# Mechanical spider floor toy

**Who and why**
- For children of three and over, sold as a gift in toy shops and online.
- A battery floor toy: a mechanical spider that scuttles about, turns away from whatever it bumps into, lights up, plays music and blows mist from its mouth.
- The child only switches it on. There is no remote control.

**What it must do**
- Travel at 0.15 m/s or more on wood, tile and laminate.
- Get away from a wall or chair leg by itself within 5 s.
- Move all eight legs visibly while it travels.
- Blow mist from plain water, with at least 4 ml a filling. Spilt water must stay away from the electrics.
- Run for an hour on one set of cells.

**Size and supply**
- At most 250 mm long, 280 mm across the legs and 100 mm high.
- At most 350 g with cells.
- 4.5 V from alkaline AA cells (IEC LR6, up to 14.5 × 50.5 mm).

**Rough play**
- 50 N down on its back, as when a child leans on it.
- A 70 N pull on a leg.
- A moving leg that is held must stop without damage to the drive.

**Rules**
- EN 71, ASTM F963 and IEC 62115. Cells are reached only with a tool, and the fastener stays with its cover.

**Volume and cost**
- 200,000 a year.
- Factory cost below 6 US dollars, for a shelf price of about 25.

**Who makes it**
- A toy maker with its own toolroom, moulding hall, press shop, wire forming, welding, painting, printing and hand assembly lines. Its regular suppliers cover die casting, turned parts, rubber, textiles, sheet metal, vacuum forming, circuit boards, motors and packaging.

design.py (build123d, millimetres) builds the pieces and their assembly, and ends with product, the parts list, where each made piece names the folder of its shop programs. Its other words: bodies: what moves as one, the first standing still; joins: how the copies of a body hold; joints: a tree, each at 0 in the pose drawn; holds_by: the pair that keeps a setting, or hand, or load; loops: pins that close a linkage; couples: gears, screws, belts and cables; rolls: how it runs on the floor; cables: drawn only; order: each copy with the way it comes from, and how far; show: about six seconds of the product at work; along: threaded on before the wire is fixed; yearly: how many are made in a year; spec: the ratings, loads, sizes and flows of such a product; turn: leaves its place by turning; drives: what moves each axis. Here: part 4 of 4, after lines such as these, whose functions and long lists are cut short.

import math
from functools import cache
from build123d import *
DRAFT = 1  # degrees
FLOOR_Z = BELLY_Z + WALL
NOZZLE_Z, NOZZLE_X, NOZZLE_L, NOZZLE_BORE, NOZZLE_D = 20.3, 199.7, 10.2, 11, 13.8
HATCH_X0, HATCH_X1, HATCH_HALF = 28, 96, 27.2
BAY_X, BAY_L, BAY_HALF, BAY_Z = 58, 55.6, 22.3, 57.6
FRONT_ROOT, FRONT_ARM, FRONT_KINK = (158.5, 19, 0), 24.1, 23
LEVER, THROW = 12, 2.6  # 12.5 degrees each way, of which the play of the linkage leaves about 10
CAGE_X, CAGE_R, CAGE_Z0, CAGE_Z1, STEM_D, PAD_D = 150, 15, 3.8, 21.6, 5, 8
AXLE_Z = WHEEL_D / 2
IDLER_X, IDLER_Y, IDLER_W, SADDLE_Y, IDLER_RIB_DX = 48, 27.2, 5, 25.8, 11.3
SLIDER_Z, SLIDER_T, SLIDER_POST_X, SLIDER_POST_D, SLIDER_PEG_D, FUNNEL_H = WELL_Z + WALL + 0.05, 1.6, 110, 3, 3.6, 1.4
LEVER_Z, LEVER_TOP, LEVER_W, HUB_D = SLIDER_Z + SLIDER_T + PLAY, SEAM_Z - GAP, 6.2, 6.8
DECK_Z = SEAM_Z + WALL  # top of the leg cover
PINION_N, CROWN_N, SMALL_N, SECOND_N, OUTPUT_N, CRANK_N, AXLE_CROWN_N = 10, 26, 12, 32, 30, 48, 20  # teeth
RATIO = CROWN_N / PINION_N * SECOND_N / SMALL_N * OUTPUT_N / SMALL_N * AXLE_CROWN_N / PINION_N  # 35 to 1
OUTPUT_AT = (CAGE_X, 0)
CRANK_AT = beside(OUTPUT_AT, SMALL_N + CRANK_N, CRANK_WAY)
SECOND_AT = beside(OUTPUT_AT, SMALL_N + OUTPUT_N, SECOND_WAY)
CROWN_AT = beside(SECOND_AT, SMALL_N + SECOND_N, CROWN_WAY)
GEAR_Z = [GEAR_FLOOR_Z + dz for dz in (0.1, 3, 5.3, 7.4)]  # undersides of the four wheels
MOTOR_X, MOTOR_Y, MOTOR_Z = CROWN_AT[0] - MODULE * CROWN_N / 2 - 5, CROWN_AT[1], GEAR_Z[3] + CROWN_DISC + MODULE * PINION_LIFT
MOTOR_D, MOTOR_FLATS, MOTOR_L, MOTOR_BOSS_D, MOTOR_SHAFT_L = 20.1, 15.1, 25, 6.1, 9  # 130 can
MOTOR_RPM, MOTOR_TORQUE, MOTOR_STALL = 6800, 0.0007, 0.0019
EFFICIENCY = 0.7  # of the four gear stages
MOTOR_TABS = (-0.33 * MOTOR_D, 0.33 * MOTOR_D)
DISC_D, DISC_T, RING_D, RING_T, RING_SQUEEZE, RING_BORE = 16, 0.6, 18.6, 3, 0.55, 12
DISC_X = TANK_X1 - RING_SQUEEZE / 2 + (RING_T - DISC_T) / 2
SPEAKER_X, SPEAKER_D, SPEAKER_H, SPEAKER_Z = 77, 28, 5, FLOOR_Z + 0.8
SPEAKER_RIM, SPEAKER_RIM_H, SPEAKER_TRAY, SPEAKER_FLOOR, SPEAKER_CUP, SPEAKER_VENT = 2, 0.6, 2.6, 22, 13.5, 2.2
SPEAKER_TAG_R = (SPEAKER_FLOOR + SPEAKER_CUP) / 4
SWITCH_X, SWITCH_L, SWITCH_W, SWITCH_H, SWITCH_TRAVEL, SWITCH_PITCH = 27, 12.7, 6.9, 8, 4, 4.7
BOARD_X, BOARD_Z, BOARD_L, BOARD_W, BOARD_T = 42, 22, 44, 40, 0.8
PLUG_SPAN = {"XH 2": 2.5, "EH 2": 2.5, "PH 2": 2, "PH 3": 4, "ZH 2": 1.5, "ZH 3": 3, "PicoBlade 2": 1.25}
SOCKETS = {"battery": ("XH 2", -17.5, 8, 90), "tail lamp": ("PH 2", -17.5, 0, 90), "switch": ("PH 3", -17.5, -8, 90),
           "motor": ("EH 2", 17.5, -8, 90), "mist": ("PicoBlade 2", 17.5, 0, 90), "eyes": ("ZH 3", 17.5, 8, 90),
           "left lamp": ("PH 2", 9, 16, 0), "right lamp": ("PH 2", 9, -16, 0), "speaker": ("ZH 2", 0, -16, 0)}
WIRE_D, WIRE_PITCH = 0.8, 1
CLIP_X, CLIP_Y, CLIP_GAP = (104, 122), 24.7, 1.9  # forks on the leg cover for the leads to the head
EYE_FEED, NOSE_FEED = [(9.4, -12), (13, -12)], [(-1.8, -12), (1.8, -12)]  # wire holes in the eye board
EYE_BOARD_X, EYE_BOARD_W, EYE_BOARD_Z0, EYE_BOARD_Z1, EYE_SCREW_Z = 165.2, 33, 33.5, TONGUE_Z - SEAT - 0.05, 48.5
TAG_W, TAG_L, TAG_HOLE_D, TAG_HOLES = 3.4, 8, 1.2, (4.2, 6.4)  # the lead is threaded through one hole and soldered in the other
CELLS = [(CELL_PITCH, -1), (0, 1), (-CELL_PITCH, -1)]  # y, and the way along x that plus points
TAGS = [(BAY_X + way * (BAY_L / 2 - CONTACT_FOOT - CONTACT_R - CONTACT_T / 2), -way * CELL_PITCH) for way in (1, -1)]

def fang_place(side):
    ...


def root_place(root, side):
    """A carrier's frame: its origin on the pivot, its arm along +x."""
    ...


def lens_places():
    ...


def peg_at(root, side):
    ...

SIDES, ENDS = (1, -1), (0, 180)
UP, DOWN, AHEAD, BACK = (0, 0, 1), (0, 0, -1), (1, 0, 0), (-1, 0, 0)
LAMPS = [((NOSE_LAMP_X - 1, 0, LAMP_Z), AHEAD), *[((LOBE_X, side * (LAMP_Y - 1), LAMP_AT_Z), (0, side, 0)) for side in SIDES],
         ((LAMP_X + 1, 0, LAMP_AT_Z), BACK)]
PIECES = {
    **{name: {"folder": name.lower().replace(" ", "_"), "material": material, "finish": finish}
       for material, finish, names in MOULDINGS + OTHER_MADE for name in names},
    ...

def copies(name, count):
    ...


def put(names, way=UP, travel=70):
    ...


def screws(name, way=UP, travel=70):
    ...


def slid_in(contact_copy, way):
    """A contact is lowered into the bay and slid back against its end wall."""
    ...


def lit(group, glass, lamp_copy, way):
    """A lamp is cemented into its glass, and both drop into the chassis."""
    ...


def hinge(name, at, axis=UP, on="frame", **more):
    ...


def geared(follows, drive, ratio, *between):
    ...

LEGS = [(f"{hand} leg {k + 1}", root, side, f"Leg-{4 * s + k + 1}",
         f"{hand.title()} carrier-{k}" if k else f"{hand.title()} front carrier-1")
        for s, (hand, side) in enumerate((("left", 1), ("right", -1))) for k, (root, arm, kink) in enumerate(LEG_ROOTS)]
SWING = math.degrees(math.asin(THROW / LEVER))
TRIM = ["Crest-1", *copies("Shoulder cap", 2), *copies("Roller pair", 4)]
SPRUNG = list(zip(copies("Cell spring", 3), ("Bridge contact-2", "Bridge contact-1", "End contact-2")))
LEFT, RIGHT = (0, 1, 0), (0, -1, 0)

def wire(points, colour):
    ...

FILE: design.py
def lead(socket, way, first, second):
    """Two wires from a plug on the main board, side by side along a way, then each to its own end."""
    plug, x, y, turn = SOCKETS[socket]
    wires = []
    for sign, end, colour in ((-1, first, "red"), (1, second, "black")):
        step = Vector(sign / 2, 0).rotate(Axis.Z, turn)
        pin = Vector(BOARD_X + x, y, BOARD_Z + BOARD_T) + step * PLUG_SPAN[plug]
        wires.append(wire([pin, pin + Vector(0, 0, 6), *[Vector(p) + step * WIRE_PITCH for p in way], *end], colour))
    return wires


def lamp_ends(lamp_at, way):
    """The last points of the two wires that are soldered to a lamp's legs."""
    across_lamp = Vector(LEFT if way[0] else AHEAD)
    return [[Vector(lamp_at) + across_lamp * dy - Vector(way) * back for back in (7, 4)] for dy in (-1.25, 1.25)]


def clipped(z):
    return [(x, CLIP_Y, z) for x in (CLIP_X[0] - 6, *CLIP_X, CLIP_X[1] + 6)]


def eye_hole(at, x):
    return x, at[0], EYE_SCREW_Z + at[1]


def tag_end(at, way):
    """The last points of a wire that is soldered in the lower hole of a contact's tag."""
    return [(at[0] + way * back, at[1], BAY_Z - TAG_HOLES[1]) for back in (4, 0)]


TAB_X = MOTOR_X - MOTOR_L - 3
GAP_X = NOZZLE_X - NOZZLE_L - 0.6  # between the disc clamp and the nozzle
# The way of the disc's leads: x, and distance from the nozzle's axis
DISC_LEAD = [(GAP_X - 1.4, 14.6), (GAP_X, 11.6), (GAP_X, 8.5), (GAP_X, 6), (GAP_X - 1, 4.7), (DISC_X + DISC_T, 4.7)]
CABLES = [  # the leads to the upper shell have slack, so that it can be lifted off
    *lead("battery", [(28, 8, 38), (42, 4, 41), (62, 4, 42)],
          [(69, 11, 43), (64, 18, 44), (52, 16, 48), *tag_end(TAGS[1], 1)],
          [(68, -4, 43), (58, -10, 45), (52, -17, 45), (57, -22, 46), (65, -17, 49), *tag_end(TAGS[0], -1)]),
    *lead("switch", [(20, -8, 35), (14.5, -8, 29), (15.5, -8, 21)],
          *[[(x - 2.5, -5, 18.2), (x, -0.2, 18)] for x in (SWITCH_X, SWITCH_X - SWITCH_PITCH)]),
    *lead("tail lamp", [(23.4, 0, 32.6), (20.6, 0, 33.6), (18, 0, 32), (16.8, 0, 29.2)],
          *[[near - Vector(0.4, 0, -0.4), leg] for near, leg in lamp_ends(*LAMPS[3])]),
    *lead("left lamp", [(51, 21, 35), (53, 29, 31)], *lamp_ends(*LAMPS[1])),
    *lead("right lamp", [(51, -21, 35), (53, -29, 31)], *lamp_ends(*LAMPS[2])),
    *lead("speaker", [(48, -13, 39), (68, -12, 38), (82, -4, 26)],
          *[[(SPEAKER_X + SPEAKER_TAG_R, y, SPEAKER_Z + dz) for dz in (9, SPEAKER_TRAY + 1.3)] for y in (-1.35, 1.35)]),
    *lead("motor", [(65, -6, 37), (76, 0, 41)], *[[(TAB_X - dx, MOTOR_Y + y, MOTOR_Z) for dx in (4, 0)] for y in MOTOR_TABS]),
    *lead("eyes", [(56, 11, 36), (46, 16, 37), (42, 24, 37), (50, 29, 37), (68, 26, 37), (84, 23, 36), *clipped(36), (146, 23, 35)],
          *[[(156, at[0] + 7, 33), eye_hole(at, EYE_BOARD_X - 3.4), eye_hole(at, EYE_BOARD_X)] for at in EYE_FEED]),
    *lead("mist", [(65, 4, 35), (82, 19, 34), *clipped(33.6), (150, 25, 33), (164, 22, 33), (175, 14, 34.6), (183, 11, 34.6)],
          *[[(x, r * math.sin(way), NOZZLE_Z + r * math.cos(way)) for x, r in DISC_LEAD] for way in map(math.radians, (32, 46))]),
    *[wire([eye_hole(at, EYE_BOARD_X + BOARD_T), eye_hole(at, EYE_BOARD_X + 4), (174, at[0], 43.5), (180, at[0], 43.5),
            (183, at[0], 36), *end], colour)
      for at, end, colour in zip(NOSE_FEED, lamp_ends(*LAMPS[0]), ("red", "black"))],
]

product = {
    "name": "Mechanical Spider toy with lights, music and mist",
    "yearly": 200000,
    "pieces": PIECES,
    "bodies": {
        "frame": [],
        "rotor": ["Motor shaft-1", "Pinion-1"],
        "crown gear": ["Crown gear-1"],
        "second gear": ["Second gear-1"],
        "upright shaft": ["Upright shaft-1", "Output gear-1", "Cage pinion-1"],
        "leg crank": ["Crank-1", "Crank gear-1"],  # the two slip on each other when a leg is held
        "slider": ["Slider-1"],
        **{name: [carrier_copy, leg_copy, leg_copy.replace("Leg", "Leg screw")] for name, root, side, leg_copy, carrier_copy in LEGS},
        "cage swivel": ["Cage-1", "Cage cover-1", *copies("Cage screw", 2)],
        "drive axle": ["Drive axle-1", "Axle crown-1", "Drive wheel-1", *copies("Tyre", 2)],
        "idler axle": ["Idler axle-1", *copies("Idler wheel", 2)],
        "switch": ["Switch lever-1"],
    },
    "joins": [
        *[[name, "Upper shell-1", "glue"] for name in TRIM + copies("Cheek plate", 2)],
        *[[name, "Hatch-1", "glue"] for name in ("Left strip-1", "Right strip-1")],
        *[[name, "Mask-1", "glue"] for name in copies("Eye lens", 4)],
        *[[name, glass, "glue"] for name, glass in zip(copies("Lamp", 4), ("Mask-1", "Flank window-1", "Flank window-2", "Tail lens-1"))],
        *[[spring, plate, "solder"] for spring, plate in SPRUNG],
        ["Pinion-1", "Motor shaft-1", "press"],
        *[[name, "Upright shaft-1", "press"] for name in ("Output gear-1", "Cage pinion-1")],
        *[[name, "Drive axle-1", "press"] for name in ("Axle crown-1", "Drive wheel-1")],
        ["Tyre-1", "Axle crown-1", "press"],
        ["Tyre-2", "Drive wheel-1", "press"],
        *[[name, "Idler axle-1", "press"] for name in copies("Idler wheel", 2)],
        ["Tank lid-1", "Tank-1", "weld"],  # by ultrasound
        *[[name, "Tank-1", "press"] for name in ("Filler seal-1", "Plug-1")],
    ],
    "joints": [
        hinge("cage swivel", (CAGE_X, 0, CAGE_Z1)),
        hinge("drive axle", (CAGE_X, 0, AXLE_Z), LEFT, "cage swivel"),
        hinge("idler axle", (IDLER_X, 0, AXLE_Z), LEFT),
        hinge("upright shaft", (*OUTPUT_AT, GEAR_Z[0])),
        hinge("second gear", (*SECOND_AT, GEAR_Z[2])),
        hinge("crown gear", (*CROWN_AT, GEAR_Z[3])),
        hinge("rotor", (MOTOR_X, MOTOR_Y, MOTOR_Z), AHEAD),
        hinge("leg crank", (*CRANK_AT, DECK_Z)),
        {"name": "slider", "type": "slide", "on": "frame", "moves": "slider", "at": (SLIDER_POST_X, 0, SLIDER_Z), "axis": AHEAD,
         "range": [-THROW, THROW]},
        *[hinge(name, (root[0], side * root[1], LEVER_Z), range=[-SWING, SWING]) for name, root, side, leg_copy, carrier_copy in LEGS],
        {"name": "switch", "type": "slide", "on": "frame", "moves": "switch", "at": (SWITCH_X, 0, FLOOR_Z), "axis": BACK,
         "range": [0, SWITCH_TRAVEL], "holds_by": ["Switch lever-1", "Switch body-1"]},
    ],
    "couples": [
        # A differential: the shaft drives the axle while the wheels roll, and swings the cage when they are blocked.
        geared("upright shaft", "drive axle", -AXLE_CROWN_N / PINION_N, "Cage pinion-1", "Axle crown-1"),
        geared("second gear", "upright shaft", -OUTPUT_N / SMALL_N, "Second gear-1", "Output gear-1"),
        geared("crown gear", "second gear", -SECOND_N / SMALL_N, "Crown gear-1", "Second gear-1"),
        geared("rotor", "crown gear", -CROWN_N / PINION_N, "Pinion-1", "Crown gear-1"),
        geared("leg crank", "upright shaft", -SMALL_N / CRANK_N, "Crank gear-1", "Output gear-1"),
    ],
    "loops": [
        {"type": "slot", "between": ["slider", "leg crank"], "at": (CRANK_AT[0], CRANK_AT[1] + THROW, SLIDER_Z + 1),
         "axis": UP, "along": LEFT},
        *[{"type": "slot", "between": ["slider", name] if root is FRONT_ROOT else [name, "slider"],
           "at": (*peg_at(root, side), SLIDER_Z + 1 if root is FRONT_ROOT else LEVER_Z + 1), "axis": UP,
           "along": tuple(root_place(root, side).x_axis.direction)} for name, root, side, leg_copy, carrier_copy in LEGS],
    ],
    # Shaft, axles and crank run in greased moulded bores, at 400 rpm and less; the idler axle also runs under the keeper's greased tongues.
    "drives": [{"joint": "drive axle", "by": ["Motor-1", "Motor shaft-1"], "rated": round(MOTOR_TORQUE * RATIO * EFFICIENCY, 3),
                "peak": round(MOTOR_STALL * RATIO * EFFICIENCY, 3), "speed": MOTOR_RPM * 6 / RATIO}],
    "rolls": {"along": AHEAD, "wheels": [["drive axle", "Tyre-1"], ["drive axle", "Tyre-2"], ["idler axle", "Idler wheel-1"],
        ["idler axle", "Idler wheel-2"]], "driven_by": "drive axle"},
    # Supply: three alkaline AA cells, 4.5 V, 0.7 A on average and 0.9 A while the mist is on. Plus runs through the polarity
    # guard Q6, the slide switch, which stops everything, and the resettable fuse F1 of 1.1 A.
    # Motor, 0.17 A and 0.6 A stalled: MOSFET Q1, a flyback diode and its own resettable fuse F2 of 0.25 A, "motor" lead.
    # It runs one way only, and has no brake, encoder or sensor.
    # Mist disc, 0.45 A in puffs, half of the time: MOSFET Q2 and the tapped step-up coil L1 give it 78 V peak to peak and 1.1 W, "mist" lead.
    # Speaker, 0.17 A: MOSFET Q5, "speaker" lead.
    # Eye board with the nose lamp, 60 mA: MOSFET Q3, "eyes" lead.
    # Flank and tail lamps, 40 mA: MOSFET Q4, three lamp leads.
    "cables": CABLES,
    "order": [
        put("Chassis-1"),
        put("Switch body-1, Switch lever-1"),
        put("Speaker basket-1, Speaker cone-1, Speaker gasket-1, Speaker terminals-1"),
        {"group": "idlers", "steps": [put("Idler axle-1"), put("Idler wheel-1", LEFT, 10), put("Idler wheel-2", RIGHT, 10)]},
        put("@idlers"),
        put("Keeper-1"),
        screws("Keeper screw"),
        put("Main board-1"),
        screws("Board screw"),
        {"group": "mist unit", "steps": [
            put("Tank-1"), put("Wick-1", BACK, 20), put("Wick spring-1", BACK, 20), put("Tank lid-1", BACK, 20), put("Filler seal-1", DOWN, 10),
            {"group": "disc", "steps": [put("Mist disc-1"), put("Disc ring-1", AHEAD, 10)]},
            put("@disc", AHEAD, 10), put("Disc clamp-1", AHEAD, 10), screws("Clamp screw", AHEAD, 15)]},
        put("@mist unit"),
        screws("Tank screw"),
        put("Plug-1", DOWN, 10),
        put("Left front carrier-1, Right front carrier-1"),
        put("Slider-1"),
        put([*copies("Left carrier", 3), *copies("Right carrier", 3)]),
        put("Leg cover-1"),
        screws("Cover screw"),
        {"group": "gearbox", "steps": [
            put("Gearbox base-1"), put(copies("Gear pin", 2), UP, 25), put("Crank-1", UP, 30), put("Crank gear-1", UP, 20),
            {"group": "output", "steps": [put("Upright shaft-1"), put("Output gear-1", UP, 20)]},
            put("@output", UP, 40), put("Second gear-1", UP, 20), put("Crown gear-1", UP, 20),
            {"group": "motor", "steps": [put("Motor-1, Motor shaft-1"), put("Pinion-1", AHEAD, 10)]},
            put("@motor", UP, 20), put("Gearbox lid-1", UP, 20), screws("Lid screw", UP, 20)]},
        put("@gearbox"),
        screws("Gearbox screw"),
        put("Cage-1", DOWN, 35),
        put("Cage pinion-1", DOWN, 25),  # pressed to the floor of its bore, against an anvil on the shaft's top
        {"group": "wheel set", "steps": [
            put("Drive axle-1"), put("Axle crown-1", LEFT, 15), put("Drive wheel-1", RIGHT, 15),
            put("Tyre-1", LEFT, 10), put("Tyre-2", RIGHT, 10)]},
        put("@wheel set", DOWN, 25),
        put("Cage cover-1", DOWN, 15),
        screws("Cage screw", DOWN, 15),
        *lit("left window", "Flank window-1", "Lamp-2", RIGHT),
        *lit("right window", "Flank window-2", "Lamp-3", LEFT),
        *lit("tail light", "Tail lens-1", "Lamp-4", AHEAD),
        *[put(name, tuple((fang_place(side) * Rot(0, DRAFT, 0)).z_axis.direction), 20) for name, side in zip(copies("Fang", 2), SIDES)],
        {"group": "top", "steps": [
            put("Upper shell-1"), put(TRIM, UP, 15), put("Cheek plate-1", LEFT, 15), put("Cheek plate-2", RIGHT, 15),
            *[step for (spring, plate), (y, way) in zip(SPRUNG, CELLS) for step in (
                {"group": f"sprung {plate}", "steps": [put(plate), put(spring, (way, 0, 0), 10)]}, slid_in(f"@sprung {plate}", way))],
            slid_in("End contact-1", 1), screws("Contact screw", UP, 35),
            {"group": "face", "steps": [put("Mask-1"),
                                        *[{"put": [name], "path": [tuple(place.z_axis.direction * -1.3), (-35, 0, 0)]}
                                          for name, place in zip(copies("Eye lens", 4), lens_places())], put("Lamp-1", BACK, 35),
                                        put("Eye board-1", BACK, 20), screws("Eye board screw", BACK)]},
            put("@face", AHEAD, 40), screws("Mask screw", DOWN)]},
        put("@top", UP, 80),
        screws("Body screw", DOWN),
        put(copies("Leg", 8)),
        screws("Leg screw", DOWN, 25),
        *[put(name, UP, 35) for name in copies("Cell", 3)],
        {"group": "door", "steps": [put("Hatch-1"), put("Left strip-1, Right strip-1", UP, 15)]},
        {"put": ["@door"], "turn": {"at": (HATCH_X0 - 1.4, 0, 85), "axis": RIGHT, "angle": 11}, "path": [[1, 0, 1], [0, 0, 30]]},
        put("Hatch screw-1", UP, 30),  # it taps its way through the hatch's land, which then lies in its neck
    ],
    "show": [
        {"move": {"switch": SWITCH_TRAVEL}, "seconds": 0.4},
        {"light": True, "seconds": 0.4},
        {"move": {"drive axle": 2160}, "seconds": 2, "steady": True},
        {"move": {"cage swivel": 360}, "seconds": 1.2},
        {"move": {"drive axle": 4320}, "seconds": 2, "steady": True},
    ],
    "spec": {"size": [220, 235, 88], "grams": 275, "volts": 4.5,
             "loads": [{"on": "Hatch-1", "newtons": 50, "way": DOWN}]},  # a child that leans on its back
}
